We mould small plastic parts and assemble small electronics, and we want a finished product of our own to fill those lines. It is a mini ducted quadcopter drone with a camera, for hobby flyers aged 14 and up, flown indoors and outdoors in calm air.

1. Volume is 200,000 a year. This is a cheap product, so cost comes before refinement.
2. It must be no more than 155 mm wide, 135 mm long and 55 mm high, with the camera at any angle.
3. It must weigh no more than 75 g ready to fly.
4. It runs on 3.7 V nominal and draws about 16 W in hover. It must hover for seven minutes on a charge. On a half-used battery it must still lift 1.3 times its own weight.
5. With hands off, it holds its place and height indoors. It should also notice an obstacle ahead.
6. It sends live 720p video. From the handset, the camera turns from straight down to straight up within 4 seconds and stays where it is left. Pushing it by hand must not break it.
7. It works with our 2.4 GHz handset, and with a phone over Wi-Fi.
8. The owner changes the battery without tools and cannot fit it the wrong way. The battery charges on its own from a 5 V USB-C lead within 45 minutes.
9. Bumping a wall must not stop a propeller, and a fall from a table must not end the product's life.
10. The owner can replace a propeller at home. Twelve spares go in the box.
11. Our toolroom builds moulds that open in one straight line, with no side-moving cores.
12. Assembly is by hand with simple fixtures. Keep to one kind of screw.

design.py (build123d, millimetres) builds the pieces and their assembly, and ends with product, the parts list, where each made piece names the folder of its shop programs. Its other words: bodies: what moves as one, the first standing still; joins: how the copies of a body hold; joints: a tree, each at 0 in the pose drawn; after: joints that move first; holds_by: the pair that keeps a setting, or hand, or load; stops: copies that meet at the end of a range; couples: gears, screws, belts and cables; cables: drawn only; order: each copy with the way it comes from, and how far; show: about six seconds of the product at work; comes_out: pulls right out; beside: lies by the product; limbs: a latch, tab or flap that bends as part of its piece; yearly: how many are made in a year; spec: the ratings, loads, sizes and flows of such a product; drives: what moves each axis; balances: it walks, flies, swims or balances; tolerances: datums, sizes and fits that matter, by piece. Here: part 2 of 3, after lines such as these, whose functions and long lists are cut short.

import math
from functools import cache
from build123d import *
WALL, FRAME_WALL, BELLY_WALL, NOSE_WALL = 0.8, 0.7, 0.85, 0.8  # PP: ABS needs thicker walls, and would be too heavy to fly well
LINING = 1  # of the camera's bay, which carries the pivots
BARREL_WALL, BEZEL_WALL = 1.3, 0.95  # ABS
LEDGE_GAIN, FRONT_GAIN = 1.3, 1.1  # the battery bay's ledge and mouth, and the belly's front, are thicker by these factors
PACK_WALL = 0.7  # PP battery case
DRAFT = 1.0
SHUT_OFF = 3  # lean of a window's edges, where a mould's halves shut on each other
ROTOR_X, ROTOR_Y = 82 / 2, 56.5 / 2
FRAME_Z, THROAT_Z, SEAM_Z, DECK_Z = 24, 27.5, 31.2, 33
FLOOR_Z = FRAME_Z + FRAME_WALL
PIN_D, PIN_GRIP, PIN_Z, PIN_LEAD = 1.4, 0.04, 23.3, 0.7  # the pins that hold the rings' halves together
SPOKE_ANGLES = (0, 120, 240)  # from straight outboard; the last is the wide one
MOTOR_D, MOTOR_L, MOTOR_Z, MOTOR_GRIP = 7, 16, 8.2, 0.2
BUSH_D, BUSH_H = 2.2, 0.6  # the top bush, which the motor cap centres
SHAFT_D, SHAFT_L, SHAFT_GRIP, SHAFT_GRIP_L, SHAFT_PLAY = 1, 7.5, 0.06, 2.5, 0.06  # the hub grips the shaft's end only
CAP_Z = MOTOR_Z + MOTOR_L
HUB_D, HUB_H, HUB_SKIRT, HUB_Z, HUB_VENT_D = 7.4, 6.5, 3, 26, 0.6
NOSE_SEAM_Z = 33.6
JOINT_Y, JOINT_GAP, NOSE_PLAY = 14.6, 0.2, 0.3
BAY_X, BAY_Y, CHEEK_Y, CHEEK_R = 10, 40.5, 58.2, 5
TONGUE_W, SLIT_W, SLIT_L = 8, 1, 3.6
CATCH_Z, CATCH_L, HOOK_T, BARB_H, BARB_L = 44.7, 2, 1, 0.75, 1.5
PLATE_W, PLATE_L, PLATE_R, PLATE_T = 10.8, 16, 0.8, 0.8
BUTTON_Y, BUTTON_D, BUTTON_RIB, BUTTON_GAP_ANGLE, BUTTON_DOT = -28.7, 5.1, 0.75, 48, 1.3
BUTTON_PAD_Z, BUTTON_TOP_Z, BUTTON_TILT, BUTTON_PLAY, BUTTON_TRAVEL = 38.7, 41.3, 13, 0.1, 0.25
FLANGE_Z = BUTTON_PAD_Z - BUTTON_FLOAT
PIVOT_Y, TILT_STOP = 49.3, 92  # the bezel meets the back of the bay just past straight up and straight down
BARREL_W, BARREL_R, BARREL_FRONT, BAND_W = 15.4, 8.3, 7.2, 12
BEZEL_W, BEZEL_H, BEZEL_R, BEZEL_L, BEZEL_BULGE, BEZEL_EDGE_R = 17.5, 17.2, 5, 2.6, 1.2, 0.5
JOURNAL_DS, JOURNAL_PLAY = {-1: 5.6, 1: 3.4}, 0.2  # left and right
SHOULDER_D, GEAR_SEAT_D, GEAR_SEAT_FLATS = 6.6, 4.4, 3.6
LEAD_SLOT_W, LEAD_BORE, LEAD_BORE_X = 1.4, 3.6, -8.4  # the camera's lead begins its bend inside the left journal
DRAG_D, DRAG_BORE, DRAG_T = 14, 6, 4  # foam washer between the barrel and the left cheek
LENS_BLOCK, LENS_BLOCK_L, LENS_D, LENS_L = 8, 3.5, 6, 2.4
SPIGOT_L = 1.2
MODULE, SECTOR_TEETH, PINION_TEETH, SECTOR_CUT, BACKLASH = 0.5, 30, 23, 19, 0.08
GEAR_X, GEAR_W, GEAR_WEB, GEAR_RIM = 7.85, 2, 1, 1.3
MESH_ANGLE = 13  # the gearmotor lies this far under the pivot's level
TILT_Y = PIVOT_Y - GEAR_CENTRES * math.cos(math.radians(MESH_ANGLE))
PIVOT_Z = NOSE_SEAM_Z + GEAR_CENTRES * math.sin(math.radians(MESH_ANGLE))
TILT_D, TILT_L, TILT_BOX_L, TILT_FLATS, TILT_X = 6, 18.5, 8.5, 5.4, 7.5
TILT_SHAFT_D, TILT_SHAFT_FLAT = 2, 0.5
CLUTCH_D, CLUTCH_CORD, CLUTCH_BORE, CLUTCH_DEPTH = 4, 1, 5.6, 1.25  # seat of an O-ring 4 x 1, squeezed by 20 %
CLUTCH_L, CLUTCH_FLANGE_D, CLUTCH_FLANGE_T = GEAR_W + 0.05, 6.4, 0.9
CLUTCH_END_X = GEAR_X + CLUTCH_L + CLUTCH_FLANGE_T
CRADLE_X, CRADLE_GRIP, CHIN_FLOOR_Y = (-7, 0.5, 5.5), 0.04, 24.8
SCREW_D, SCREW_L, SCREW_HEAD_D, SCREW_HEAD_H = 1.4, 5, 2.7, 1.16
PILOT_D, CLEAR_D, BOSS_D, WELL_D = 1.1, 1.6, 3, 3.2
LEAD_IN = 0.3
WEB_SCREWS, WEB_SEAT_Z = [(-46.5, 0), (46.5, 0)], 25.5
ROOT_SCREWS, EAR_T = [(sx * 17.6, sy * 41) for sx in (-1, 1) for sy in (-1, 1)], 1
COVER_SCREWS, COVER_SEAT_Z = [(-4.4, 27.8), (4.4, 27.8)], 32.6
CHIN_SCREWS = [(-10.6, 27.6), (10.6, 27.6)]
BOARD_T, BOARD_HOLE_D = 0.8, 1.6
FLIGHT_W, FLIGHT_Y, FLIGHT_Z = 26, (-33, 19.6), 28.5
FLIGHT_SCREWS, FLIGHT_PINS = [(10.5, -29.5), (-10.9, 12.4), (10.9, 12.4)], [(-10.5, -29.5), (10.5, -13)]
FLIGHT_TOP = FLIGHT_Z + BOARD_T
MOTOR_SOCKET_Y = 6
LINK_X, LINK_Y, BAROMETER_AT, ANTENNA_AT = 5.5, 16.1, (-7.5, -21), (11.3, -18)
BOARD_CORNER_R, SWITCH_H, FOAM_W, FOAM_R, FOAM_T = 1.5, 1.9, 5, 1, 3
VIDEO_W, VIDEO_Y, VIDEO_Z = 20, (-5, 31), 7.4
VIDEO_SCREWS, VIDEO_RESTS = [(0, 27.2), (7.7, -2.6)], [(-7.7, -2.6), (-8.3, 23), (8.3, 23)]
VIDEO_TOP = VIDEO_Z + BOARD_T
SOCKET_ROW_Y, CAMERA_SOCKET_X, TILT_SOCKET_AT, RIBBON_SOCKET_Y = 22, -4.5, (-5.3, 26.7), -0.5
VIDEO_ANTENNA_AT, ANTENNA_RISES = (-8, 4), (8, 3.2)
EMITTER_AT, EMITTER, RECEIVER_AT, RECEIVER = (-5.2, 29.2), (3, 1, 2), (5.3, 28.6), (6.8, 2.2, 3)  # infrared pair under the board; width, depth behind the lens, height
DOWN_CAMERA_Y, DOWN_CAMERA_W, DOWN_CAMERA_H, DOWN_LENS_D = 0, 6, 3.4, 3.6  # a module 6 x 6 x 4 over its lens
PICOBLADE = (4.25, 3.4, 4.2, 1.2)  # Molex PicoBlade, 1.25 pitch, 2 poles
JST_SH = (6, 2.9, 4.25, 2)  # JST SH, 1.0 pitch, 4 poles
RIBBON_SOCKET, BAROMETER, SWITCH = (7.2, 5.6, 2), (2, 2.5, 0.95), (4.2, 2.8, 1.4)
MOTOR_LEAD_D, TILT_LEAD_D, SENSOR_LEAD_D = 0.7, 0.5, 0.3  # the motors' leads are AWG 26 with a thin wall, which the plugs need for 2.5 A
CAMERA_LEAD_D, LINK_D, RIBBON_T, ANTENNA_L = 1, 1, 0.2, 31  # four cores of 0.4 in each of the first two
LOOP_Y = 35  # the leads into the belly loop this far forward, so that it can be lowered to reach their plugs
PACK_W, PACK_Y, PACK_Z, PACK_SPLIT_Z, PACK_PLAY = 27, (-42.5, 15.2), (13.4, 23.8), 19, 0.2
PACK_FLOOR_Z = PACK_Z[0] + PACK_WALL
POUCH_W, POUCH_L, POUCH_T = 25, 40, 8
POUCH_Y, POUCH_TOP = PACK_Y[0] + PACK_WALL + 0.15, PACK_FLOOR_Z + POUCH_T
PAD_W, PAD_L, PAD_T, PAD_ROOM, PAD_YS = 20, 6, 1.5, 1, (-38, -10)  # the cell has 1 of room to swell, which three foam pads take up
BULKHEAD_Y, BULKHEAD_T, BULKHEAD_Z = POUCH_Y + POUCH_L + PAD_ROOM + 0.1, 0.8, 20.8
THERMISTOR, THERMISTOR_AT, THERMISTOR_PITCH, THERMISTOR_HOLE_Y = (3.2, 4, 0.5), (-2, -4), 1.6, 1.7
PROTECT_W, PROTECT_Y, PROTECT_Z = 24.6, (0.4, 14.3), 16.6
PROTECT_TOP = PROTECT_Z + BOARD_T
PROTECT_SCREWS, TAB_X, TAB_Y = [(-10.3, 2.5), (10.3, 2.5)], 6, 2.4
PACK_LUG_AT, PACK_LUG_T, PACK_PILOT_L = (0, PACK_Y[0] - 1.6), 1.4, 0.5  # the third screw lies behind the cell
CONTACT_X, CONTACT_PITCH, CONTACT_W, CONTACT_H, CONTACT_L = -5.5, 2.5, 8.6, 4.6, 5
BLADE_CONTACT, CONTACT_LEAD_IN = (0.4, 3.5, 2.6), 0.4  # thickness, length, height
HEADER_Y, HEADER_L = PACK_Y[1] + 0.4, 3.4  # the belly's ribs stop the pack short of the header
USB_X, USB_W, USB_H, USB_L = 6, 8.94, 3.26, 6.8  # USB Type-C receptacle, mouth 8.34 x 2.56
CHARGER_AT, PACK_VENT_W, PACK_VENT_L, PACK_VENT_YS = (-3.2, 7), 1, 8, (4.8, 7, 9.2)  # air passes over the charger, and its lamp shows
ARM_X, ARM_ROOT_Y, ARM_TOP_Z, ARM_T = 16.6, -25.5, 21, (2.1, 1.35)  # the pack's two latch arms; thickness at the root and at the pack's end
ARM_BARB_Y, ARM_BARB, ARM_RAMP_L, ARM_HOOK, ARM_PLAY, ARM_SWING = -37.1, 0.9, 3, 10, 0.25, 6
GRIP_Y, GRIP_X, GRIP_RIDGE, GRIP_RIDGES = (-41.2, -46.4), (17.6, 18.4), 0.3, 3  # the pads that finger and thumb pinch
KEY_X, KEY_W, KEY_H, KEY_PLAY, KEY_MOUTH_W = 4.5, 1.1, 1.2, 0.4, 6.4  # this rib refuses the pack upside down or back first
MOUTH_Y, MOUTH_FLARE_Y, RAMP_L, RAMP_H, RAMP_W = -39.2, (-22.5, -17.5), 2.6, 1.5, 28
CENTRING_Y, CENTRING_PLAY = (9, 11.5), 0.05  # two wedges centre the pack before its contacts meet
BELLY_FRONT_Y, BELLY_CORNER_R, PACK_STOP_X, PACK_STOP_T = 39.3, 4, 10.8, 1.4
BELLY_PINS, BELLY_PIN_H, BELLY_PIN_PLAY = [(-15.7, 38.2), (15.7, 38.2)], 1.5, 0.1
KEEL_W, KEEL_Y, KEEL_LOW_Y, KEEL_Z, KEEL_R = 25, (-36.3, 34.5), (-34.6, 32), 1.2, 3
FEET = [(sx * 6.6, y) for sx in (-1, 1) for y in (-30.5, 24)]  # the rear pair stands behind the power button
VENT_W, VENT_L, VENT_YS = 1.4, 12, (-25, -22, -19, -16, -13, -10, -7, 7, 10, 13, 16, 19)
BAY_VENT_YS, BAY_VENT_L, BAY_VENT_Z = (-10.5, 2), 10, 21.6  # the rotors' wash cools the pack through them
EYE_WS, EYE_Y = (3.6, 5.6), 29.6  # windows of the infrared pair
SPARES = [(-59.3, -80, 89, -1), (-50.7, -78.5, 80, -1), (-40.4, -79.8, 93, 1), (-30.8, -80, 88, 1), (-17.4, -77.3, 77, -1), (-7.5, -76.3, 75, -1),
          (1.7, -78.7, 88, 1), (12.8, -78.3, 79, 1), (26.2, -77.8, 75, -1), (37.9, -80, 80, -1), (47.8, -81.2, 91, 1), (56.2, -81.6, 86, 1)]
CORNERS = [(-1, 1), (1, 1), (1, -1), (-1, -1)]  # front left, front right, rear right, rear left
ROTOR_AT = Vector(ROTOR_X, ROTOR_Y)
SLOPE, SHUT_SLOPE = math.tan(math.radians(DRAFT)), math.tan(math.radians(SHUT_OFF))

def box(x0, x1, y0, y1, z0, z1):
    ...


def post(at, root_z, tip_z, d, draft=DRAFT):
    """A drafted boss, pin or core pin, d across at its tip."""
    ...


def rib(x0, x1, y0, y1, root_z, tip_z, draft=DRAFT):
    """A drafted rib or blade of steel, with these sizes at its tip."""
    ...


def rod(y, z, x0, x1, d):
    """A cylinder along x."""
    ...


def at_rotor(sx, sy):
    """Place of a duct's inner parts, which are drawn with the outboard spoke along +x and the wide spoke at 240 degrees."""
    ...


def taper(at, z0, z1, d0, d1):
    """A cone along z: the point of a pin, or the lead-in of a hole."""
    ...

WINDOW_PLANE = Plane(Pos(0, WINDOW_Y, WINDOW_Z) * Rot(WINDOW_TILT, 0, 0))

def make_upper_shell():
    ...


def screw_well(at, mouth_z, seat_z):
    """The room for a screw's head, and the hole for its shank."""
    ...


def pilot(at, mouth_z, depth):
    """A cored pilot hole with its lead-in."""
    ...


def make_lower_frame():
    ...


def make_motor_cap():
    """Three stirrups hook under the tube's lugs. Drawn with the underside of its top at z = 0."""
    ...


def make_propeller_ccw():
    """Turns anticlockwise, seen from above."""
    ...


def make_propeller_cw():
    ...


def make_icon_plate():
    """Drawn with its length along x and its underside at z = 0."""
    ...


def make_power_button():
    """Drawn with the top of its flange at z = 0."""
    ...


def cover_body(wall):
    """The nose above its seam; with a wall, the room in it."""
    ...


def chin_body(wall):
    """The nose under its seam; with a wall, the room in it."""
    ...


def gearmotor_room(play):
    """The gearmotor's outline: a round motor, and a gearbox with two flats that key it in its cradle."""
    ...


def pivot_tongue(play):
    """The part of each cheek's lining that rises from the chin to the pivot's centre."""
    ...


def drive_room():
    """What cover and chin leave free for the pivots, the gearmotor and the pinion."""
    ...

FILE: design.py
def cradles(root_z):
    """Three ribs in each half of the nose, which its screws draw tight on the gearmotor; two of them grip its flats."""
    return [rib(x - NOSE_WALL / 2, x + NOSE_WALL / 2, TILT_Y - TILT_D / 2 - 1.1, BAY_Y - LINING / 2, root_z, NOSE_SEAM_Z, 0.6) for x in CRADLE_X]


def make_nose_cover():
    rear = JOINT_Y + JOINT_GAP
    with BuildPart() as inside:
        add([post(at, 48, NOSE_SEAM_Z, BOSS_D, 0.6) for at in COVER_SCREWS] + cradles(48))
    with BuildPart() as cover:
        add(cover_body(0))
        add(cover_body(NOSE_WALL).cut(inside.part), mode=Mode.SUBTRACT)
        add([*drive_room(), pivot_tongue(0.05)], mode=Mode.SUBTRACT)
        add([s for at in COVER_SCREWS for s in pilot(at, NOSE_SEAM_Z, SCREW_L + 1)], mode=Mode.SUBTRACT)
        with BuildSketch(Plane.XY.offset(CATCH_Z - 1)):
            with Locations(*[(side * (TONGUE_W + SLIT_W) / 2, rear) for side in (-1, 1)]):
                SlotOverall(2 * SLIT_L, SLIT_W, rotation=90)
        extrude(amount=4, mode=Mode.SUBTRACT)
        with BuildSketch(Plane.YZ):
            catch, top = JOINT_Y - CATCH_L - 0.3, CATCH_Z - 0.05
            Polygon((rear + 1.3, CATCH_Z + 1.5), (rear + 0.12, CATCH_Z + 1.5), (rear + 0.1, top), (catch, top), (catch, top + BARB_H), (catch - 0.3, top + BARB_H),
                    (catch - BARB_L, top - 0.1), (catch - BARB_L, top - HOOK_T), (rear + 1.2, top - HOOK_T), align=None)
        extrude(amount=TONGUE_W / 2 - 0.2, both=True)
    return cover.part


def make_nose_chin():
    with BuildPart() as inside:
        add([post(at, FLOOR_Z, NOSE_SEAM_Z, WELL_D + 2 * NOSE_WALL) for at in COVER_SCREWS])
        add([post(at, FLOOR_Z, FLOOR_Z + SCREW_L, BOSS_D) for at in CHIN_SCREWS] + cradles(FLOOR_Z))
    with BuildPart() as chin:
        add(chin_body(0))
        add(chin_body(NOSE_WALL).cut(inside.part), mode=Mode.SUBTRACT)
        add(pivot_tongue(0))
        add(drive_room(), mode=Mode.SUBTRACT)
        # Two ribs shut the gearmotor and its pinion in endways
        ends = (TILT_X - TILT_L - 0.15 - NOSE_WALL, CLUTCH_END_X + 0.3)
        add([rib(x, x + NOSE_WALL, TILT_Y - 1.5, TILT_Y + 1.5, FLOOR_Z + NOSE_WALL / 2, NOSE_SEAM_Z - 1.5, 0.6) for x in ends])
        add([s for at in COVER_SCREWS for s in screw_well(at, FLOOR_Z, COVER_SEAT_Z)], mode=Mode.SUBTRACT)
        add([s for at in CHIN_SCREWS for s in pilot(at, FLOOR_Z, SCREW_L)], mode=Mode.SUBTRACT)
        add(box(-14, 14, 0, CHIN_FLOOR_Y, FLOOR_Z, FLOOR_Z + NOSE_WALL), mode=Mode.SUBTRACT)  # way for the leads
    return chin.part


@cache
def barrel_body(wall):
    """The camera's drum, about its pivot, open toward +y; with a wall, the room in it."""
    r, half, lean = BARREL_R - wall, BARREL_W / 2 - wall, BARREL_FRONT * SLOPE * (1 if wall else -1)
    with BuildPart() as body:
        with BuildSketch(Plane.YZ):
            with BuildLine():
                ThreePointArc((0, r), (-r, 0), (0, -r))
                Polyline((0, r), (BARREL_FRONT, r + lean), (BARREL_FRONT, -r - lean), (0, -r))
            make_face()
        extrude(amount=half, both=True)
        chamfer([e for e in body.edges() if abs(e.center().X) > half - 0.01 and e.center().Y < BARREL_FRONT - 0.01], (BARREL_W - BAND_W) / 2 - 0.3 * wall)
        with BuildSketch():  # draft on the sides
            right = [(half - 0.3, -r - 1), (half - 0.15, 0), (half - 0.15 + lean, BARREL_FRONT)]
            Polygon(*right, *[(-x, y) for x, y in right[::-1]], align=None)
        extrude(amount=BARREL_R + 1, both=True, mode=Mode.INTERSECT)
    return body.part


def gear_seat(play):
    """The two flats on which the sector gear sits."""
    with BuildSketch() as seat:
        Circle(GEAR_SEAT_D / 2 + play)
        Rectangle(GEAR_SEAT_FLATS + 2 * play, 2 * GEAR_SEAT_D, mode=Mode.INTERSECT)
    return seat.sketch


def lead_slot():
    """The slot through the left pivot and side, into which the camera's lead is laid with its plug on. It is wide in the journal."""
    mouth = BARREL_FRONT + 1
    with BuildPart() as slot:
        for r, end_x in ((LEAD_SLOT_W / 2, -3), (LEAD_BORE / 2, LEAD_BORE_X)):
            with BuildSketch(Plane.YZ.offset(end_x)):
                with BuildLine():
                    ThreePointArc((0, r), (-r, 0), (0, -r))
                    Polyline((0, r), (mouth, r + mouth * SLOPE), (mouth, -r - mouth * SLOPE), (0, -r))
                make_face()
            extrude(amount=BAY_X + 2 * LINING + end_x, dir=(-1, 0, 0))
    return slot.part


def make_camera_barrel():
    end = GEAR_X + GEAR_W
    with BuildPart() as barrel:
        add(barrel_body(0))
        # Pivots: the right one carries the gear against a shoulder, the left one is slotted for the lead
        add([rod(0, 0, *sorted((0, side * (BAY_X + LINING))), d) for side, d in JOURNAL_DS.items()])
        add(rod(0, 0, -end, GEAR_X, SHOULDER_D))
        with BuildSketch(Plane.YZ):
            add(gear_seat(0))
        extrude(amount=end)
        add(barrel_body(BARREL_WALL), mode=Mode.SUBTRACT)
        add(lead_slot(), mode=Mode.SUBTRACT)
    return barrel.part


def make_drag_washer():
    """Squeezed by 35 %, it drags with about 2 mN m, so that the camera can't rattle in the gears' backlash."""
    with BuildPart() as washer:
        with BuildSketch():
            Circle(DRAG_D / 2)
            Circle(DRAG_BORE / 2, mode=Mode.SUBTRACT)
        extrude(amount=DRAG_T)
    return washer.part


def make_camera_bezel():
    """Drawn looking along +z, with its back at z = 0."""
    with BuildPart() as bezel:
        with BuildSketch():
            RectangleRounded(BEZEL_W, BEZEL_H, BEZEL_R)
        with BuildSketch(Plane.XY.offset(BEZEL_L)):
            RectangleRounded(BEZEL_W - 0.3, BEZEL_H - 0.3, BEZEL_R - 0.15)
        loft(ruled=True)
        with BuildSketch(Plane.XZ):
            with BuildLine():
                half = BEZEL_W / 2 + 0.1
                ThreePointArc((-half, BEZEL_L - BEZEL_BULGE - 0.1), (0, BEZEL_L - 0.1), (half, BEZEL_L - BEZEL_BULGE - 0.1))
                Polyline((-half, BEZEL_L - BEZEL_BULGE - 0.1), (-half, -1), (half, -1), (half, BEZEL_L - BEZEL_BULGE - 0.1))
            make_face()
        extrude(amount=BEZEL_H, both=True, mode=Mode.INTERSECT)
        fillet(bezel.faces().sort_by(Axis.Z)[-1].edges(), BEZEL_EDGE_R)
        # Spigot into the barrel, cored for the camera module
        wide, high = BARREL_W - 2 * BARREL_WALL - 0.2, 2 * (BARREL_R - BARREL_WALL) + 0.1
        with BuildSketch(Plane.XY.offset(-SPIGOT_L)) as spigot:
            Rectangle(wide, high)
            chamfer(spigot.vertices(), 1.45)
        extrude(amount=SPIGOT_L)
        with BuildSketch(Plane.XY.offset(-SPIGOT_L)) as hollow:
            Rectangle(wide - 2 * SPIGOT_L, high - 2 * SPIGOT_L)
            chamfer(hollow.vertices(), 0.9)
            Circle(LENS_D / 2 + BEZEL_WALL + 0.05, mode=Mode.SUBTRACT)
        extrude(amount=SPIGOT_L + 0.8, mode=Mode.SUBTRACT)
        add(post((0, 0), -SPIGOT_L, LENS_L - SPIGOT_L, LENS_D + 0.1, 0), mode=Mode.SUBTRACT)
        add(Solid.make_cone(1.8, 4.4, 0.6, Plane.XY.offset(LENS_L - SPIGOT_L + BEZEL_WALL)), mode=Mode.SUBTRACT)
        add(post((0, 0), 0, BEZEL_L, 3.6, 0), mode=Mode.SUBTRACT)
    return bezel.part


def gear_outline(teeth, kept):
    """Involute teeth, 20 degrees, `kept` of them about the +x axis."""
    pitch = MODULE * teeth / 2
    base, root, tip = pitch * math.cos(math.radians(20)), pitch - 1.25 * MODULE, pitch + MODULE
    involute = lambda r: math.tan(a := math.acos(min(base / r, 1))) - a
    half = lambda r: (math.pi * MODULE / 2 - BACKLASH) / (2 * pitch) + involute(pitch) - involute(r)
    at = lambda r, angle: (r * math.cos(angle), r * math.sin(angle))
    radii, step = (root, (root + tip) / 2 - 0.15, pitch + MODULE / 2, tip), 2 * math.pi / teeth
    with BuildSketch() as gear:
        with BuildLine():
            for k in range(kept):
                mid = (k - kept // 2) * step
                for side in (-1, 1):
                    Spline(*[at(r, mid + side * half(r)) for r in radii])
                Line(at(tip, mid - half(tip)), at(tip, mid + half(tip)))
                gap = step * (teeth - kept + 1 if k == kept - 1 else 1)
                ThreePointArc(at(root, mid + half(root)), at(root, mid + gap / 2), at(root, mid + gap - half(root)))
        make_face()
    return gear.sketch


def gear_recess(teeth, bore):
    """The ring that is cored out between hub and rim."""
    with BuildSketch() as recess:
        Circle(MODULE * (teeth / 2 - 1.25) - GEAR_RIM)
        Circle(bore / 2 + GEAR_RIM, mode=Mode.SUBTRACT)
    return recess.sketch


def make_sector_gear():
    """Its teeth face the pinion when the camera is level."""
    with BuildPart() as gear:
        with BuildSketch():
            add(gear_outline(SECTOR_TEETH, SECTOR_CUT).rotate(Axis.Z, 180 + MESH_ANGLE))
            add(gear_seat(-0.02), mode=Mode.SUBTRACT)
        extrude(amount=GEAR_W)
        extrude(gear_recess(SECTOR_TEETH, GEAR_SEAT_D), amount=GEAR_W - GEAR_WEB, mode=Mode.SUBTRACT)
        extrude(gear_seat(LEAD_IN), amount=LEAD_IN + 0.05, taper=45, mode=Mode.SUBTRACT)
    return gear.part


def d_shaft(play):
    with BuildSketch() as shaft:
        Circle(TILT_SHAFT_D / 2 + play)
        with Locations((TILT_SHAFT_FLAT + play + 1, 0)):
            Rectangle(2, 4, mode=Mode.SUBTRACT)
    return shaft.sketch


def make_pinion():
    """It turns on the clutch hub, and the O-ring in its counterbore drives it."""
    with BuildPart() as pinion:
        with BuildSketch():
            add(gear_outline(PINION_TEETH, PINION_TEETH).rotate(Axis.Z, MESH_ANGLE + 180 / PINION_TEETH))
            Circle(CLUTCH_D / 2 + 0.05, mode=Mode.SUBTRACT)
        extrude(amount=GEAR_W)
        add(post((0, 0), GEAR_W, GEAR_W - CLUTCH_DEPTH, CLUTCH_BORE, 0), mode=Mode.SUBTRACT)
        add(taper((0, 0), GEAR_W, GEAR_W - LEAD_IN, CLUTCH_BORE + 0.4, CLUTCH_BORE), mode=Mode.SUBTRACT)
    return pinion.part


def make_clutch_hub():
    """The O-ring slips on it at about 15 mN m, which is 20 at the camera: knocks and stalls don't reach the gearbox."""
    with BuildPart() as hub:
        add([post((0, 0), 0, CLUTCH_L, CLUTCH_D, 0), post((0, 0), CLUTCH_L, CLUTCH_L + CLUTCH_FLANGE_T, CLUTCH_FLANGE_D, 0)])
        chamfer(hub.edges().sort_by(Axis.Z)[0], 0.2)
        extrude(d_shaft(-0.015), amount=CLUTCH_L + CLUTCH_FLANGE_T, mode=Mode.SUBTRACT)
        extrude(d_shaft(LEAD_IN), amount=LEAD_IN + 0.05, taper=45, mode=Mode.SUBTRACT)
    return hub.part


LEDGE_Z = PACK_Z[0] - 0.1
BELLY_W, MOUTH_W = PACK_W + 2 * (0.2 + PACK_PLAY + BELLY_WALL), 2 * (ARM_X + 0.1 + PACK_PLAY + LEDGE_GAIN * BELLY_WALL)  # at the rim
HOOK_SLOPE = math.tan(math.radians(ARM_HOOK))


@cache
def belly_body(wall):
    """The battery bay, wider behind for the latch arms, and the keel under it; with a wall, the room in them."""
    step, low = LEDGE_Z - LEDGE_GAIN * (BELLY_WALL - wall), KEEL_Z + wall
    with BuildPart() as keel:
        for z, half, (rear, front) in ((low, KEEL_W / 2 - 1.5, KEEL_LOW_Y), (step, KEEL_W / 2, KEEL_Y)):
            rear, front = rear + wall, front - wall
            with BuildSketch(Plane((0, (rear + front) / 2, z))):
                Rectangle(2 * (half - wall), front - rear)
        loft(ruled=True)
        fillet(keel.edges().filter_by_position(Axis.Z, low - 0.1, step - 0.1), KEEL_R - wall)
    with BuildPart() as body:
        wide, narrow, front = MOUTH_W / 2 - LEDGE_GAIN * wall, BELLY_W / 2 - wall, BELLY_FRONT_Y - FRONT_GAIN * wall
        right = [(wide, MOUTH_Y - 10), (wide, MOUTH_FLARE_Y[0] - wall / 4), (narrow, MOUTH_FLARE_Y[1] - wall / 4), (narrow, front)]
        with BuildSketch(Plane.XY.offset(FRAME_Z)) as outline:
            Polygon(*right, *[(-x, y) for x, y in right[::-1]], align=None)
            fillet(outline.vertices(), BELLY_CORNER_R - wall)
        extrude(amount=step - FRAME_Z, taper=DRAFT)
        fillet(body.faces().sort_by(Axis.Z)[0].edges(), 1.1 - wall)
        add(keel.part)
        add(rib(-25, 25, MOUTH_Y - 20, MOUTH_Y - (FRAME_Z - LEDGE_Z) * SHUT_SLOPE, 0, FRAME_Z, SHUT_OFF), mode=Mode.SUBTRACT)
    return body.part

def belly_windows():
    """Windows that are open through the floor: vents in the bay's sides, one for each latch's barb with an undercut rear edge, and two for the infrared pair."""
    x = BELLY_W / 2 - BELLY_WALL - 0.2
    vents = [rib(*sorted((side * x, side * BELLY_W)), y - BAY_VENT_L / 2, y + BAY_VENT_L / 2, 0, BAY_VENT_Z, SHUT_OFF) for side in (-1, 1) for y in BAY_VENT_YS]
    with BuildPart() as latch:
        with BuildSketch(Plane.XY.offset(BAY_VENT_Z)):
            edge = [(u, ARM_BARB_Y - ARM_PLAY - (u - ARM_X) * HOOK_SLOPE) for u in (ARM_X, ARM_X + 3)]
            Polygon(*edge, (ARM_X + 3, ARM_ROOT_Y), (ARM_X, ARM_ROOT_Y), align=None)
        extrude(amount=KEEL_Z - BAY_VENT_Z, taper=-SHUT_OFF)
    eyes = [rib(at[0] - width / 2, at[0] + width / 2, EYE_Y, KEEL_Y[1] + 2, 0, VIDEO_Z, SHUT_OFF) for at, width in zip((EMITTER_AT, RECEIVER_AT), EYE_WS)]
    return [*vents, latch.part, latch.part.mirror(Plane.YZ), *eyes]


def mouth_ramp(over, under, width=RAMP_W):
    """The band in which the bay's floor bends down at the mouth, from `over` above its top to `under` below it."""
    top = [(MOUTH_Y + 1.5, LEDGE_Z), (MOUTH_Y + 0.2, LEDGE_Z), (MOUTH_Y + 0.2 - RAMP_L, LEDGE_Z - RAMP_H)]
    with BuildPart() as ramp:
        with BuildSketch(Plane.YZ):
            Polygon(*[(y, z + over) for y, z in top], *[(y, z - under) for y, z in top[::-1]], align=None)
        extrude(amount=width / 2, both=True)
    return ramp.part


def key_way():
    """The notch in the bay's mouth for the pack's key."""
    half, rear = KEY_W / 2 + KEY_PLAY, MOUTH_Y - RAMP_L
    right = [(KEY_MOUTH_W / 2, rear), (half, MOUTH_Y + 1.5), (half, KEEL_Y[0] + 2)]
    with BuildPart() as way:
        with BuildSketch(Plane((KEY_X, 0, LEDGE_Z + 0.1))):
            Polygon(*right, *[(-x, y) for x, y in right[::-1]], align=None)
        extrude(amount=-KEY_H - KEY_PLAY)
        with BuildSketch(Plane((KEY_X, 0, LEDGE_Z))):
            Polygon(*right[:2], *[(-x, y) for x, y in right[1::-1]], align=None)
        extrude(amount=-RAMP_H - 2)
    return way.part


def make_belly():
    floor = KEEL_Z + BELLY_WALL
    with BuildPart() as wedge:
        with BuildSketch(Plane.XY.offset(PACK_SPLIT_Z + 1)):
            face, wall = PACK_W / 2 + CENTRING_PLAY, BELLY_W / 2 - BELLY_WALL
            Polygon((wall + 0.2, CENTRING_Y[0]), (wall + 0.2, PACK_Y[1]), (face, PACK_Y[1]), (face, CENTRING_Y[1]), (wall, CENTRING_Y[0]), align=None)
        extrude(amount=LEDGE_Z - PACK_SPLIT_Z - 1.2, taper=-0.5)
    with BuildPart() as belly:
        add(belly_body(0))
        with BuildSketch(Plane.XY.offset(FRAME_Z - EAR_T)):
            for x, y in ROOT_SCREWS:
                root = Vector(math.copysign(BELLY_W / 2 - 1.5, x), 35.5) if y > 0 else Vector(math.copysign(MOUTH_W / 2 - 1, x), -37)
                SlotCenterPoint(tuple((root + Vector(x, y)) / 2)[:2], (x, y), 4)
        extrude(amount=EAR_T)
        # Two wedges centre the battery, and two ribs stop it
        stops = [rib(*sorted((side * PACK_STOP_X, side * BELLY_W)), PACK_Y[1], PACK_Y[1] + PACK_STOP_T, 0, PACK_SPLIT_Z, 0.6) for side in (-1, 1)]
        add(belly_body(BELLY_WALL).cut(*stops, wedge.part, wedge.part.mirror(Plane.YZ)), mode=Mode.SUBTRACT)
        add(mouth_ramp(0, LEDGE_GAIN * BELLY_WALL))
        add([key_way(), *belly_windows(), *(post(at, FRAME_Z - EAR_T, FRAME_Z, CLEAR_D, 0) for at in ROOT_SCREWS)], mode=Mode.SUBTRACT)
        add([post(at, KEEL_Z, 0, 2.6, 10) for at in FEET])
        # Two pins locate the belly in the frame's floor
        add([s for at in BELLY_PINS for s in (post(at, FRAME_Z, FLOOR_Z, PIN_D, 0), taper(at, FLOOR_Z, FRAME_Z + BELLY_PIN_H, PIN_D, PIN_D / 2))])
        # Seats of the video board, a screen between the infrared pair, and the pocket of the downward camera
        add([post(at, floor - 0.3, VIDEO_Z, BOSS_D) for at in VIDEO_SCREWS] + [post(at, floor - 0.3, VIDEO_Z, 1.4) for at in VIDEO_RESTS])
        add(rib(-BELLY_WALL / 2, BELLY_WALL / 2, VIDEO_SCREWS[0][1], KEEL_Y[1], 0, VIDEO_Z, 0.6) & belly_body(BELLY_WALL / 2))
        add([s for at in VIDEO_SCREWS for s in pilot(at, VIDEO_Z, -SCREW_L)], mode=Mode.SUBTRACT)
        with BuildSketch(Plane((0, DOWN_CAMERA_Y, floor))):
            Rectangle(*[DOWN_CAMERA_W + 2 * BELLY_WALL] * 2)
            Rectangle(*[DOWN_CAMERA_W - 0.06] * 2, mode=Mode.SUBTRACT)
        extrude(amount=2)
        half = DOWN_CAMERA_W / 2 - 0.04
        add(rib(-half, half, DOWN_CAMERA_Y - half, DOWN_CAMERA_Y + half, floor + 2, floor + 2 - 2 * LEAD_IN, 30), mode=Mode.SUBTRACT)
        with BuildSketch(Plane.XY.offset(KEEL_Z)):
            with Locations((0, DOWN_CAMERA_Y)):
                Circle(DOWN_LENS_D / 2 + 0.2)
            with Locations(*[(0, y) for y in VENT_YS]):
                SlotOverall(VENT_L, VENT_W)
        extrude(amount=BELLY_WALL, mode=Mode.SUBTRACT)
    return belly.part


@cache
def pack_half(end_z, wall):
    """The battery case from its split to end_z; with a wall, the room in it."""
    end = end_z - math.copysign(wall, end_z - PACK_SPLIT_Z)
    with BuildPart() as half:
        with BuildSketch(Plane((0, sum(PACK_Y) / 2, PACK_SPLIT_Z))):
            RectangleRounded(PACK_W - 2 * wall, PACK_Y[1] - PACK_Y[0] - 2 * wall, 1.2 - wall)
        extrude(amount=end - PACK_SPLIT_Z, taper=DRAFT)
        fillet(half.faces().sort_by(Axis.Z)[0 if end < PACK_SPLIT_Z else -1].edges(), 0.85 - wall)
    return half.part


def pack_ports():
    """The openings for the contacts and for the USB-C socket."""
    with BuildPart() as ports:
        with BuildSketch(Plane.XZ.offset(-PACK_Y[1])):
            with Locations((USB_X, PROTECT_TOP + USB_H / 2)):
                RectangleRounded(USB_W + 0.2, USB_H + 0.2, USB_H / 2)
            with Locations((CONTACT_X, PROTECT_TOP + CONTACT_H / 2)):
                Rectangle(CONTACT_W + 0.2, CONTACT_H + 0.2)
        extrude(amount=PACK_WALL + 0.1)
    return ports.part


def pack_vents(low_z):
    """Slots under and over the charger."""
    with BuildPart() as vents:
        with BuildSketch(Plane.XY.offset(low_z)):
            with Locations(*[(CHARGER_AT[0], y) for y in PACK_VENT_YS]):
                SlotOverall(PACK_VENT_L, PACK_VENT_W)
        extrude(amount=PACK_WALL)
    return vents.part


def latch_arm():
    """The right latch: a tapered arm beside the case, with a hooked barb and a ridged pad. A pull on the pack draws the barb further in, and the case's corner stops the arm."""
    (y0, y1), (x0, x1), steps = GRIP_Y, GRIP_X, 2 * GRIP_RIDGES - 1
    tip = ARM_X + ARM_BARB
    barb = [(ARM_X, ARM_BARB_Y + ARM_RAMP_L), (tip, ARM_BARB_Y + 0.4), (tip, ARM_BARB_Y - ARM_BARB * HOOK_SLOPE), (ARM_X, ARM_BARB_Y)]
    ridges = [(x0 + (x1 - x0) * k / steps + GRIP_RIDGE * (k % 2), y0 + (y1 - y0) * k / steps) for k in range(steps + 1)]
    inside = [(x1 - ARM_T[1], y1), (x0 - ARM_T[1], y0 - 1.3), (ARM_X - ARM_T[1], y0), (ARM_X - ARM_T[0], ARM_ROOT_Y)]
    with BuildSketch(Plane.XY.offset(PACK_SPLIT_Z)) as arm:
        Polygon((ARM_X - ARM_T[0], ARM_ROOT_Y + 2.5), (ARM_X, ARM_ROOT_Y + 1.5), *barb, (ARM_X, y0 + 1.2), *ridges, *inside, align=None)
    with BuildSketch(Plane.XY.offset(PACK_SPLIT_Z)) as root:
        side, slit = PACK_W / 2 - 0.3, ARM_X - ARM_T[0] - PACK_W / 2
        Polygon((side, ARM_ROOT_Y), (ARM_X - 0.2, ARM_ROOT_Y), (ARM_X - 0.2, ARM_ROOT_Y + 1.5), (side, ARM_ROOT_Y + 4), align=None)
        with Locations((PACK_W / 2 + slit / 2 - 0.03, ARM_ROOT_Y)):
            Circle(slit / 2, mode=Mode.SUBTRACT)
    with BuildPart() as latch:
        for outline, z in ((arm.sketch, ARM_TOP_Z), (arm.sketch, PACK_Z[0] + 0.3), (root.sketch, PACK_Z[0] + 0.3)):
            wire, rise = outline.wire(), z - PACK_SPLIT_Z
            add(Solid.make_loft([wire, Pos(0, 0, rise) * wire.offset_2d(-0.6 * SLOPE * abs(rise), Kind.INTERSECTION)], ruled=True))
    return latch.part


def make_battery_tray():
    seat, arm = PROTECT_Z - PACK_WALL, latch_arm()
    with BuildPart() as inside:
        add([post(at, PACK_Z[0], PROTECT_Z, WELL_D + 2 * PACK_WALL) for at in PROTECT_SCREWS])
        add([rib(*sorted((x - math.copysign(1.6, x), math.copysign(PACK_W, x))), BULKHEAD_Y + 0.1, y + 1, PACK_Z[0], PROTECT_Z) for x, y in PROTECT_SCREWS])
        add([rib(x - 0.4, x + 0.4, PROTECT_Y[1] - 0.7, PACK_Y[1], PACK_Z[0], PROTECT_Z) for x in (-11.4, 0, 11.4)])
        add(rib(-PACK_W, PACK_W, BULKHEAD_Y, BULKHEAD_Y + BULKHEAD_T, PACK_Z[0], BULKHEAD_Z, 0.6))
    with BuildPart() as tray:
        add([pack_half(PACK_Z[0], 0), arm, arm.mirror(Plane.YZ)])
        add(rib(KEY_X - KEY_W / 2, KEY_X + KEY_W / 2, PACK_Y[0] + 1.2, PACK_Y[1] - 1.2, PACK_Z[0], PACK_Z[0] - KEY_H))
        with BuildSketch(Plane.XY.offset(PACK_SPLIT_Z)):
            with Locations(PACK_LUG_AT):
                Circle(WELL_D / 2 + PACK_WALL)
        extrude(amount=-PACK_LUG_T)
        add(pack_half(PACK_Z[0], PACK_WALL).cut(inside.part), mode=Mode.SUBTRACT)
        # The bulkhead between cell and board stands up into the lid, and locates it
        half = PACK_W / 2 - PACK_WALL - 0.1
        add(rib(-half + 0.4, half - 0.4, BULKHEAD_Y, BULKHEAD_Y + BULKHEAD_T, PACK_SPLIT_Z, BULKHEAD_Z, 0.6))
        add([s for at in PROTECT_SCREWS for s in screw_well(at, PACK_Z[0], seat)], mode=Mode.SUBTRACT)
        add([post(PACK_LUG_AT, PACK_SPLIT_Z, PACK_SPLIT_Z - PACK_PILOT_L, BOSS_D + 0.1, 0), post(PACK_LUG_AT, PACK_SPLIT_Z, PACK_Z[0], CLEAR_D, 0)], mode=Mode.SUBTRACT)
        add([pack_ports(), pack_vents(PACK_Z[0])], mode=Mode.SUBTRACT)
    return tray.part


def make_battery_lid():
    roof_z, foot_z = PACK_Z[1] - PACK_WALL, PACK_SPLIT_Z - PACK_PILOT_L
    with BuildPart() as lid:
        add(pack_half(PACK_Z[1], 0))
        # The rear boss stands in a recess of the tray's lug
        add([taper(PACK_LUG_AT, PACK_SPLIT_Z, z, BOSS_D, BOSS_D - less) for z, less in ((PACK_Z[1], 0.15), (foot_z, LEAD_IN))])
        add(rib(-0.8, 0.8, PACK_LUG_AT[1], PACK_Y[0] + 0.6, PACK_SPLIT_Z, PACK_Z[1]))
        add(pack_half(PACK_Z[1], PACK_WALL), mode=Mode.SUBTRACT)
        add([post(at, roof_z, PROTECT_TOP, BOSS_D, 0.6) for at in PROTECT_SCREWS])
        add([rib(*sorted((x, math.copysign(PACK_W / 2 - 0.4, x))), y - PACK_WALL / 2, y + PACK_WALL / 2, roof_z, PACK_SPLIT_Z, 0.6) for x, y in PROTECT_SCREWS])
        add([s for at, z in (*((at, PROTECT_TOP) for at in PROTECT_SCREWS), (PACK_LUG_AT, foot_z)) for s in pilot(at, z, roof_z - z)], mode=Mode.SUBTRACT)
        add([pack_ports(), pack_vents(roof_z)], mode=Mode.SUBTRACT)
    return lid.part


def bare_board(width, ys, holes):
    with BuildPart() as board:
        with BuildSketch():
            with Locations((0, sum(ys) / 2)):
                RectangleRounded(width, ys[1] - ys[0], BOARD_CORNER_R)
            for at in holes:
                with Locations(at):
                    Circle(BOARD_HOLE_D / 2, mode=Mode.SUBTRACT)
        extrude(amount=BOARD_T)
    return board.part


def make_flight_board():
    return bare_board(FLIGHT_W, FLIGHT_Y, FLIGHT_SCREWS + FLIGHT_PINS)


def make_video_board():
    return bare_board(VIDEO_W, VIDEO_Y, VIDEO_SCREWS)


def make_protection_board():
    return bare_board(PROTECT_W, PROTECT_Y, PROTECT_SCREWS)


def foam_block(width, length, thickness):
    with BuildPart() as foam:
        with BuildSketch():
            RectangleRounded(width, length, FOAM_R)
        extrude(amount=thickness)
    return foam.part


def make_foam_pad():
    return foam_block(FOAM_W, FOAM_W, FOAM_T)


def make_cell_pad():
    return foam_block(PAD_W, PAD_L, PAD_T)


# Bought parts, modelled to their outside sizes


def make_motor_can():
    with BuildPart() as can:
        Cylinder(MOTOR_D / 2, MOTOR_L, align=(Align.CENTER, Align.CENTER, Align.MIN))
        chamfer(can.edges().filter_by(GeomType.CIRCLE), 0.3)
        add(post((0, 0), MOTOR_L, MOTOR_L + BUSH_H, BUSH_D, 0))
        add(post((0, 0), 1, MOTOR_L + 1, SHAFT_D + 0.04, 0), mode=Mode.SUBTRACT)
    return can.part


def make_motor_shaft():
    with BuildPart() as shaft:
        add(post((0, 0), 1.05, MOTOR_L + SHAFT_L, SHAFT_D, 0))
        chamfer(shaft.edges().sort_by(Axis.Z)[-1], 0.08)
    return shaft.part


def make_gearmotor():
    with BuildPart() as motor:
        add(gearmotor_room(0))
        add(rod(0, 0, -3, 0, TILT_SHAFT_D + 0.06), mode=Mode.SUBTRACT)
    return motor.part


def make_gearmotor_shaft():
    with BuildPart() as shaft:
        add(post((0, 0), TILT_X - GEAR_X - 2.95, 0, TILT_SHAFT_D, 0))
        with BuildSketch():
            add(d_shaft(0))
        extrude(amount=CLUTCH_END_X - GEAR_X)
        chamfer(shaft.faces().sort_by(Axis.Z)[-1].edges(), 0.15)
    return shaft.part


def make_o_ring():
    with BuildPart() as ring:
        Torus((CLUTCH_D + CLUTCH_CORD) / 2, CLUTCH_CORD / 2)
    return ring.part


def make_eye(size):
    """A side-looking infrared part with its lens toward +y; it hangs under z = 0."""
    width, depth, height = size
    with BuildPart() as eye:
        Box(width, depth, height, align=(Align.CENTER, Align.CENTER, Align.MAX))
        with BuildSketch(Plane.XY.offset(-height / 2)):
            with Locations((0, depth / 2)):
                Circle(0.9)
            Rectangle(1, 2 * depth + 2, align=(Align.MIN, Align.CENTER), mode=Mode.INTERSECT)
        revolve(axis=Axis((0, 0, -height / 2), (0, 1, 0)))
    return eye.part


def camera_module(width, depth, lens_d, lens_l):
    """Looks along +z from the front of its sensor block."""
    with BuildPart() as module:
        Box(width, width, depth, align=(Align.CENTER, Align.CENTER, Align.MAX))
        add(post((0, 0), 0, lens_l, lens_d, 0))
        add(Solid.make_cone(0.6, 1.3, 0.3, Plane.XY.offset(lens_l - 0.3)), mode=Mode.SUBTRACT)
    return module.part


def make_front_camera():
    return camera_module(LENS_BLOCK, LENS_BLOCK_L, LENS_D, LENS_L)


def make_down_camera():
    return camera_module(DOWN_CAMERA_W, DOWN_CAMERA_H, DOWN_LENS_D, 0.6)


def plug_nose(size, grip):
    """The keyed part of a plug that is in its socket."""
    width, height, depth, _ = size
    with BuildPart() as nose:
        add(box(-width / 2 + 0.45 - grip, width / 2 - 0.45 + grip, -height / 2 + 0.45, height / 2 - 0.75, 1.2, depth))
        add(box(-0.5, 0.5, 0, height / 2 - 0.35, 1.2, depth))
    return nose.part


def make_socket(size):
    """Its mouth looks along +z."""
    with BuildPart() as socket:
        Box(*size[:3], align=(Align.CENTER, Align.CENTER, Align.MIN))
        add(plug_nose(size, 0), mode=Mode.SUBTRACT)
    return socket.part


def make_plug(size):
    width, height, depth, out = size
    with BuildPart() as plug:
        add([plug_nose(size, 0.015), box(-width / 2, width / 2, -height / 2 + 0.2, height / 2 - 0.2, depth, depth + out)])
    return plug.part


def contact_blades(play, flare):
    """The three blades, or with play their slots. flare: how much wider each side is at the socket's mouth, or how much narrower at the blade's tip."""
    thick, length, height = (size + 2 * play for size in BLADE_CONTACT)
    mouth, tip = PACK_Y[1] - 0.1, HEADER_Y - length
    stations = [(tip, 0), (mouth - 2 * flare, 0), (mouth, flare)] if flare > 0 else [(tip, flare), (tip - 4 * flare, 0), (HEADER_Y + 0.1, 0)]
    with BuildPart() as blade:
        for y, grow in stations:
            with BuildSketch(Plane.XZ.offset(-y)):
                Rectangle(thick + 2 * grow, height + 2 * grow)
        loft(ruled=True)
    return [Pos(CONTACT_X + k * CONTACT_PITCH, 0, PROTECT_TOP + CONTACT_H / 2) * blade.part for k in (-1, 0, 1)]


def make_battery_header():
    with BuildPart() as header:
        add(box(CONTACT_X - CONTACT_W / 2, CONTACT_X + CONTACT_W / 2, HEADER_Y, HEADER_Y + HEADER_L, PROTECT_TOP, FLIGHT_Z))
        add(contact_blades(0, -0.12))
    return header.part


def make_battery_contacts():
    with BuildPart() as block:
        add(box(CONTACT_X - CONTACT_W / 2, CONTACT_X + CONTACT_W / 2, PACK_Y[1] - CONTACT_L, PACK_Y[1] - 0.1, PROTECT_TOP, PROTECT_TOP + CONTACT_H))
        add(contact_blades(0.05, CONTACT_LEAD_IN), mode=Mode.SUBTRACT)
    return block.part


def make_usb_socket():
    """USB Type-C receptacle; its mouth is at z = 0 and looks along +z."""
    with BuildPart() as socket:
        with BuildSketch():
            RectangleRounded(USB_W, USB_H, 1.55)
        extrude(amount=-USB_L)
        with BuildSketch():
            RectangleRounded(8.34, 2.56, 1.25)
        extrude(amount=-6.2, mode=Mode.SUBTRACT)
        add(box(-3.345, 3.345, -0.35, 0.35, -6.2, -1.75))
    return socket.part


def make_switch():
    with BuildPart() as switch:
        Box(*SWITCH, align=(Align.CENTER, Align.CENTER, Align.MIN))
        add(post((0, 0), 0.7 - BUTTON_TRAVEL, SWITCH_H, 1.7, 0), mode=Mode.SUBTRACT)
    return switch.part


def make_switch_plunger():
    with BuildPart() as plunger:
        add(post((0, 0), 0.7, SWITCH_H, 1.6, 0))
    return plunger.part


def make_block(size):
    with BuildPart() as block:
        Box(*size, align=(Align.CENTER, Align.CENTER, Align.MIN))
    return block.part


def make_antenna(rise):
    """A quarter wave at 2.4 GHz."""
    with BuildPart() as antenna:
        with BuildLine():
            FilletPolyline((0, 0, 0), (0, 0, rise), (0, ANTENNA_L + 1 - rise, rise), radius=2.5)
        with BuildSketch():
            Circle(0.3)
        sweep()
    return antenna.part


def make_cell():
    with BuildPart() as cell:
        add(box(-POUCH_W / 2, POUCH_W / 2, 0, POUCH_L, 0, POUCH_T))
        fillet(cell.edges().filter_by(Axis.Y), 2)
    return cell.part


def make_screw():
    with BuildPart() as screw:
        with BuildSketch(Plane.XZ):
            Polygon((0, -SCREW_L), (0.15, -SCREW_L), (SCREW_D / 2, 1.12 - SCREW_L), (SCREW_D / 2, 0), (SCREW_HEAD_D / 2, 0),
                    (SCREW_HEAD_D / 2, 0.67), (0.95, SCREW_HEAD_H), (0, SCREW_HEAD_H), align=None)
        revolve(axis=Axis.Z)
        with BuildSketch(Plane.XY.offset(SCREW_HEAD_H)):
            Rectangle(1.5, 0.35)
            Rectangle(0.35, 1.5)
        extrude(amount=-0.6, mode=Mode.SUBTRACT)
    return screw.part


def lead(body, d, finish, corners):
    """A cable along a polyline whose corners are rounded to 3.2 diameters; body is a name, or one for each corner."""
    points = [Vector(p) for p in corners]
    bodies = [body] * len(points) if isinstance(body, str) else body
    ways = [(b - a).normalized() for a, b in zip(points, points[1:])]
    through = [(bodies[0], points[0], ways[0])]
    for on, p, a, b in zip(bodies[1:], points[1:], ways, ways[1:]):
        setback = 3.2 * d * math.tan(math.radians(a.get_angle(b)) / 2)
        through += [(on, p - a * setback, a), (on, p + b * setback, b)]
    through.append((bodies[-1], points[-1], ways[-1]))
    return {"d": d, "finish": finish, "through": [[on, [round(v, 2) for v in p], [round(v, 3) for v in way]] for on, p, way in through]}


def motor_lead(sx, sy, side):
    """From the motor's end cap, up the tube's slot, under the wide spoke and through the wing to its plug."""
    out = Vector(1, 0).rotate(Axis.Z, SPOKE_ANGLES[-1])
    across = Vector(-out.Y, out.X) * side * (MOTOR_LEAD_D + 0.05) / 2
    way = [ROTOR_AT + across + out * r + Vector(0, 0, z) for r, z in ((0, MOTOR_Z), (0, 5.9), (4.6, 5.9), (4.6, 14), (7.3, 19.1), (27, 25.35))]
    plug = Vector(FLIGHT_W / 2 + PICOBLADE[3], MOTOR_SOCKET_Y - side * 0.6, FLIGHT_TOP + PICOBLADE[1] / 2)
    colour = (("black", "white") if sx == sy else ("red", "blue"))[side > 0]  # white or red goes to pin 1, the battery's plus
    return lead("frame", MOTOR_LEAD_D, f"{colour} plastic", [(sx * p.X, sy * p.Y, p.Z) for p in (*way, plug + Vector(4, 0), plug)])


def tilt_lead(colour, side):
    """From the gearmotor's end, back along the chin, down through the frame's floor and round a loop of slack to its plug."""
    z, drop, plug = NOSE_SEAM_Z + side, (-8.4 - side / 2, 22.6 - side / 2), (TILT_SOCKET_AT[0] + side, TILT_SOCKET_AT[1])
    way = [(TILT_X - TILT_L, TILT_Y, z), (-12.8, TILT_Y, z), (-12.8, 30, z), (*drop, 30 + side), (*drop, 19 + side),
           (-11 - side, LOOP_Y + side, 18 + side), (plug[0], LOOP_Y + side, 16.5 + side), (*plug, 16.5 + side)]
    return lead("frame", TILT_LEAD_D, f"{colour} plastic", [*way, (*plug, VIDEO_TOP + PICOBLADE[2] + PICOBLADE[3])])


if __name__ == "__main__":
    screw, cw, ccw = make_screw(), make_propeller_cw(), make_propeller_ccw()
    can, shaft, cap, foam = make_motor_can(), make_motor_shaft(), make_motor_cap(), make_foam_pad()
    pad = make_cell_pad()
    small_socket, small_plug, link_socket, link_plug = make_socket(PICOBLADE), make_plug(PICOBLADE), make_socket(JST_SH), make_plug(JST_SH)
    upward = Rot(180, 0, 0)
    along_x = Location(Plane.YZ)
    forward = Location(Plane((0, 0, 0), x_dir=(-1, 0, 0), z_dir=(0, 1, 0)))
    pivot = Pos(0, PIVOT_Y, PIVOT_Z)
    motor_ports = [Pos(sx * (FLIGHT_W / 2 - PICOBLADE[2]), sy * MOTOR_SOCKET_Y, FLIGHT_TOP + PICOBLADE[1] / 2) * Rot(0, 0, -90 * sx) * forward for sx, sy in CORNERS]
    link_port = Pos(LINK_X, LINK_Y - JST_SH[2], FLIGHT_TOP + JST_SH[1] / 2) * forward
    video_ports = [Pos(x, SOCKET_ROW_Y, VIDEO_TOP) for x in (LINK_X, CAMERA_SOCKET_X)]
    tilt_port = Pos(*TILT_SOCKET_AT, VIDEO_TOP)
    rotor = lambda sx, sy: Pos(sx * ROTOR_X, sy * ROTOR_Y, HUB_Z) * Rot(0, 0, 45 if sx != sy else 135)
    spare = lambda x, y, heading: Pos(x, y, 0) * Rot(0, 0, heading)
    assembly = Compound(children=[
        Location() * make_lower_frame(),  # Lower frame-1
        Location() * make_upper_shell(),  # Upper shell-1
        Location(WINDOW_PLANE) * Pos(0, 0, -PLATE_T) * Rot(0, 0, 90) * make_icon_plate(),  # Icon plate-1
        Pos(0, BUTTON_Y, FLANGE_Z) * make_power_button(),  # Power button-1
        *[at_rotor(sx, sy) * Pos(0, 0, MOTOR_Z) * can for sx, sy in CORNERS],  # Motor
        *[at_rotor(sx, sy) * Pos(0, 0, MOTOR_Z) * shaft for sx, sy in CORNERS],  # Motor shaft
        *[at_rotor(sx, sy) * Pos(0, 0, CAP_Z) * cap for sx, sy in CORNERS],  # Motor cap
        *[rotor(sx, sy) * cw for sx, sy in CORNERS if sx != sy],  # Propeller CW
        *[rotor(sx, sy) * ccw for sx, sy in CORNERS if sx == sy],  # Propeller CCW
        *[spare(x, y, heading) * cw for x, y, heading, hand in SPARES if hand < 0],  # Propeller CW
        *[spare(x, y, heading) * ccw for x, y, heading, hand in SPARES if hand > 0],  # Propeller CCW
        Location() * make_nose_chin(),  # Nose chin-1
        Location() * make_nose_cover(),  # Nose cover-1
        pivot * make_camera_barrel(),  # Camera barrel-1
        pivot * Pos(0, BARREL_FRONT, 0) * forward * make_camera_bezel(),  # Camera bezel-1
        pivot * Pos(0, BARREL_FRONT - SPIGOT_L, 0) * forward * make_front_camera(),  # Front camera-1
        pivot * Pos(GEAR_X, 0, 0) * along_x * make_sector_gear(),  # Sector gear-1
        Pos(GEAR_X, TILT_Y, NOSE_SEAM_Z) * along_x * make_pinion(),  # Pinion-1
        Pos(GEAR_X, TILT_Y, NOSE_SEAM_Z) * along_x * make_clutch_hub(),  # Clutch hub-1
        Pos(GEAR_X + GEAR_W - CLUTCH_DEPTH + CLUTCH_CORD / 2 + 0.05, TILT_Y, NOSE_SEAM_Z) * along_x * make_o_ring(),  # Clutch ring-1
        pivot * Pos(-(BARREL_W / 2 + BAY_X + DRAG_T) / 2, 0, 0) * along_x * make_drag_washer(),  # Drag washer-1
        Pos(TILT_X, TILT_Y, NOSE_SEAM_Z) * make_gearmotor(),  # Tilt gearmotor-1
        Pos(GEAR_X, TILT_Y, NOSE_SEAM_Z) * along_x * make_gearmotor_shaft(),  # Tilt shaft-1
        Pos(0, 0, FLIGHT_Z) * make_flight_board(),  # Flight board-1
        *[port * small_socket for port in motor_ports],  # Motor socket
        *[port * small_plug for port in [*motor_ports, tilt_port]],  # Motor plug
        link_port * link_socket,  # Link socket-1
        *[port * link_plug for port in [link_port, *video_ports]],  # Signal plug
        Location() * make_battery_header(),  # Battery header-1
        Pos(0, BUTTON_Y, FLIGHT_TOP) * make_switch(),  # Tact switch-1
        Pos(0, BUTTON_Y, FLIGHT_TOP) * make_switch_plunger(),  # Switch plunger-1
        Pos(*BAROMETER_AT, FLIGHT_TOP) * make_block(BAROMETER),  # Barometer-1
        Pos(*BAROMETER_AT, FLIGHT_TOP) * foam,  # Foam pad-1
        Pos(*ANTENNA_AT, FLIGHT_TOP) * make_antenna(ANTENNA_RISES[0]),  # Antenna-1
        Location() * make_belly(),  # Belly-1
        Pos(0, 0, VIDEO_Z) * make_video_board(),  # Video board-1
        *[port * link_socket for port in video_ports],  # Video socket
        tilt_port * small_socket,  # Tilt socket-1
        Pos(0, RIBBON_SOCKET_Y, VIDEO_TOP) * make_block(RIBBON_SOCKET),  # Ribbon socket-1
        Pos(*VIDEO_ANTENNA_AT, VIDEO_TOP) * Rot(0, 0, 180) * make_antenna(ANTENNA_RISES[1]),  # Video antenna-1
        Pos(*EMITTER_AT, VIDEO_Z) * make_eye(EMITTER),  # Infrared emitter-1
        Pos(*RECEIVER_AT, VIDEO_Z) * make_eye(RECEIVER),  # Infrared receiver-1
        Pos(0, DOWN_CAMERA_Y, KEEL_Z + BELLY_WALL) * upward * make_down_camera(),  # Down camera-1
        Pos(0, DOWN_CAMERA_Y, KEEL_Z + BELLY_WALL + DOWN_CAMERA_H - 0.6) * foam,  # Foam pad-2
        Location() * make_battery_tray(),  # Battery tray-1
        Location() * make_battery_lid(),  # Battery lid-1

        Pos(0, POUCH_Y, PACK_FLOOR_Z) * make_cell(),  # Cell-1
        Pos(0, POUCH_Y + POUCH_L, PACK_FLOOR_Z + 0.5 + PAD_L / 2) * forward * pad,  # Cell pad-1
        *[Pos(0, y, POUCH_TOP) * pad for y in PAD_YS],  # Cell pad
        Pos(*THERMISTOR_AT, POUCH_TOP) * make_block(THERMISTOR),  # Thermistor-1
        Pos(0, 0, PROTECT_Z) * make_protection_board(),  # Protection board-1
        Location() * make_battery_contacts(),  # Battery contacts-1
        Pos(USB_X, PACK_Y[1] - 0.1, PROTECT_TOP + USB_H / 2) * forward * make_usb_socket(),  # USB socket-1
        *[Pos(*at, FLIGHT_TOP) * screw for at in FLIGHT_SCREWS],  # Screw
        *[Pos(*at, WEB_SEAT_Z) * upward * screw for at in WEB_SCREWS],  # Screw
        *[Pos(*at, COVER_SEAT_Z) * upward * screw for at in COVER_SCREWS],  # Screw
        *[Pos(*at, FRAME_Z) * upward * screw for at in CHIN_SCREWS],  # Screw
        *[Pos(*at, VIDEO_TOP) * screw for at in VIDEO_SCREWS],  # Screw
        *[Pos(*at, FRAME_Z - EAR_T) * upward * screw for at in ROOT_SCREWS],  # Screw
        *[Pos(*at, PROTECT_Z - PACK_WALL) * upward * screw for at in PROTECT_SCREWS],  # Screw
        Pos(*PACK_LUG_AT, PACK_SPLIT_Z - PACK_LUG_T) * upward * screw,  # Screw-18
    ])


def copies(name, first, last):
    return [f"{name}-{k}" for k in range(first, last + 1)]


def put(names, way=None, travel=30):
    step = {"put": [names] if isinstance(names, str) else names}
    return {**step, "from": way, "travel": travel} if way else step


def made(name, material, finish):
    return {name: {"folder": name.lower().replace(" ", "_"), "material": material, "finish": finish}}


def bought(name, what, finish, material, grams):
    return {name: {"bought": what, "finish": finish, "material": material, "grams": grams}}


UP, DOWN, BLACK = [0, 0, 1], [0, 0, -1], "#1c1d20 plastic"
ROTORS = ["front left rotor", "front right rotor", "rear right rotor", "rear left rotor"]
PROPELLERS = ["Propeller CW-1", "Propeller CCW-1", "Propeller CW-2", "Propeller CCW-2"]
SPARE_PROPELLERS = copies("Propeller CW", 3, 8) + copies("Propeller CCW", 3, 8)
ROTOR_MOTOR = "coreless DC motor 716, 17000 rpm/V, 0.6 ohm, 3.7 V 1.9 A (6.2 A stalled), 1 mm shaft, AWG 26 leads"
TILT_MOTOR = "geared DC motor 6 mm, 700:1, 3.7 V 0.04 A (0.25 A stalled), 40 rpm"
TACT_SWITCH = "tact switch KMR2, 32 V 50 mA, 3 N, with its return spring"
BLADE_PAIR = "battery blade connector, 3 poles, 2.5 pitch, 10 A"
LATCHES = {-1: "left battery latch", 1: "right battery latch"}
PLUG_Z = VIDEO_TOP + JST_SH[2] + JST_SH[3]


def spin(degrees):
    return {name: degrees * sx * sy for name, (sx, sy) in zip(ROTORS, CORNERS)}


product = {
    "name": "Mini ducted camera quadcopter",
    "yearly": 200000,
    "pieces": {
        **made("Upper shell", "PP", BLACK),
        **made("Lower frame", "PP", BLACK),
        **made("Belly", "PP", BLACK),
        **made("Nose cover", "PP", BLACK),
        **made("Nose chin", "PP", BLACK),
        **made("Camera barrel", "ABS", BLACK),
        **made("Camera bezel", "ABS", "#3a3c40 plastic"),
        **made("Sector gear", "acetal (POM)", "black plastic"),
        **made("Pinion", "PA6", "black plastic"),
        **made("Clutch hub", "acetal (POM)", "black plastic"),
        **made("Motor cap", "PP", "#2a2c30 plastic"),
        **made("Propeller CW", "PP", BLACK),
        **made("Propeller CCW", "PP", BLACK),
        **made("Power button", "PP", BLACK),
        **made("Icon plate", "PP", "#08080a translucent plastic"),
        **made("Battery tray", "PP", BLACK),
        **made("Battery lid", "PP", BLACK),
        **made("Foam pad", "foam", "black foam"),
        **made("Cell pad", "foam", "black foam"),
        **made("Drag washer", "foam", "black foam"),
        **made("Flight board", "FR4", "FR4"),
        **made("Video board", "FR4", "FR4"),
        **made("Protection board", "FR4", "FR4"),
        **bought("Motor", ROTOR_MOTOR, "nickel", "steel", 2.42),
        **bought("Motor shaft", ROTOR_MOTOR, "stainless steel", "steel", 0.14),
        **bought("Tilt gearmotor", TILT_MOTOR, "black plastic", "acetal (POM)", 1.15),
        **bought("Tilt shaft", TILT_MOTOR, "black plastic", "acetal (POM)", 0.05),
        **bought("Front camera", "camera module 720p 30 frames/s, USB 2.0 high speed, 3.3 V 0.12 A", "black plastic", "PC", 0.45),
        **bought("Down camera", "camera module 480p SPI on a ribbon, 3.3 V 0.03 A", "black plastic", "PC", 0.25),
        **bought("Cell", "lithium polymer pouch cell 802540, 3.7 V 580 mAh 25 C", "aluminium", "aluminium", 15),
        **bought("Motor socket", "socket Molex PicoBlade 53048-0210, 2 poles, 2.5 A", "white plastic", "PA6", 0.06),
        **bought("Tilt socket", "socket Molex PicoBlade 53047-0210, 2 poles, 2.5 A", "white plastic", "PA6", 0.05),
        **bought("Motor plug", "plug Molex PicoBlade 51021-0200, keyed, 2 poles", "white plastic", "PA6", 0.03),
        **bought("Link socket", "socket JST SM04B-SRSS, 4 poles, 1 A", "white plastic", "PA6", 0.08),
        **bought("Video socket", "socket JST BM04B-SRSS, 4 poles, 1 A", "white plastic", "PA6", 0.08),
        **bought("Signal plug", "plug JST SHR-04V, keyed, 4 poles", "white plastic", "PA6", 0.04),
        **bought("Ribbon socket", "flip-lock ribbon socket FH12-8S, 8 poles", "white plastic", "PA6", 0.1),
        **bought("Battery header", BLADE_PAIR + ", header", "black plastic", "PA6", 0.4),
        **bought("Battery contacts", BLADE_PAIR + ", socket", "black plastic", "PA6", 0.3),
        **bought("USB socket", "USB-C socket, 6 pins, 5 V 3 A", "stainless steel", "stainless steel 304", 0.4),
        **bought("Tact switch", TACT_SWITCH, "stainless steel", "PA6", 0.04),
        **bought("Switch plunger", TACT_SWITCH, "black plastic", "PA6", 0.01),
        **bought("Barometer", "pressure sensor BMP280", "stainless steel", "steel", 0.01),
        **bought("Antenna", "wire antenna 2.4 GHz, 31 mm", "white plastic", "copper", 0.04),
        **bought("Video antenna", "wire antenna 2.4 GHz, 31 mm, bent low", "white plastic", "copper", 0.04),
        **bought("Infrared emitter", "infrared LED 940 nm, side view, 1.3 V 30 mA", "clear", "PC", 0.01),
        **bought("Infrared receiver", "infrared presence sensor TSSP77038, side view, 3.3 V 1 mA", "black plastic", "PC", 0.06),
        **bought("Thermistor", "film thermistor NTC 100 k, with leads", "orange plastic", "PC", 0.02),
        "Clutch ring": {"bought": "ORING 4x1", "finish": "black rubber", "material": "rubber NBR"},
        "Screw": {"bought": "TAPPING 1.4x5", "finish": "blackened steel"},
    },
    "bodies": {
        "frame": ["Lower frame-1"],
        **{name: [f"Motor shaft-{k}", propeller] for k, (name, propeller) in enumerate(zip(ROTORS, PROPELLERS), 1)},
        "camera": ["Camera barrel-1", "Camera bezel-1", "Front camera-1", "Sector gear-1", "Drag washer-1"],
        "pinion": ["Pinion-1", "Clutch ring-1", "Clutch hub-1", "Tilt shaft-1"],
        "button": ["Power button-1", "Switch plunger-1"],
        "battery": ["Battery tray-1", "Battery lid-1", "Cell-1", *copies("Cell pad", 1, 3), "Thermistor-1", "Protection board-1", "Battery contacts-1", "USB socket-1", *copies("Screw", 16, 18)],
    },
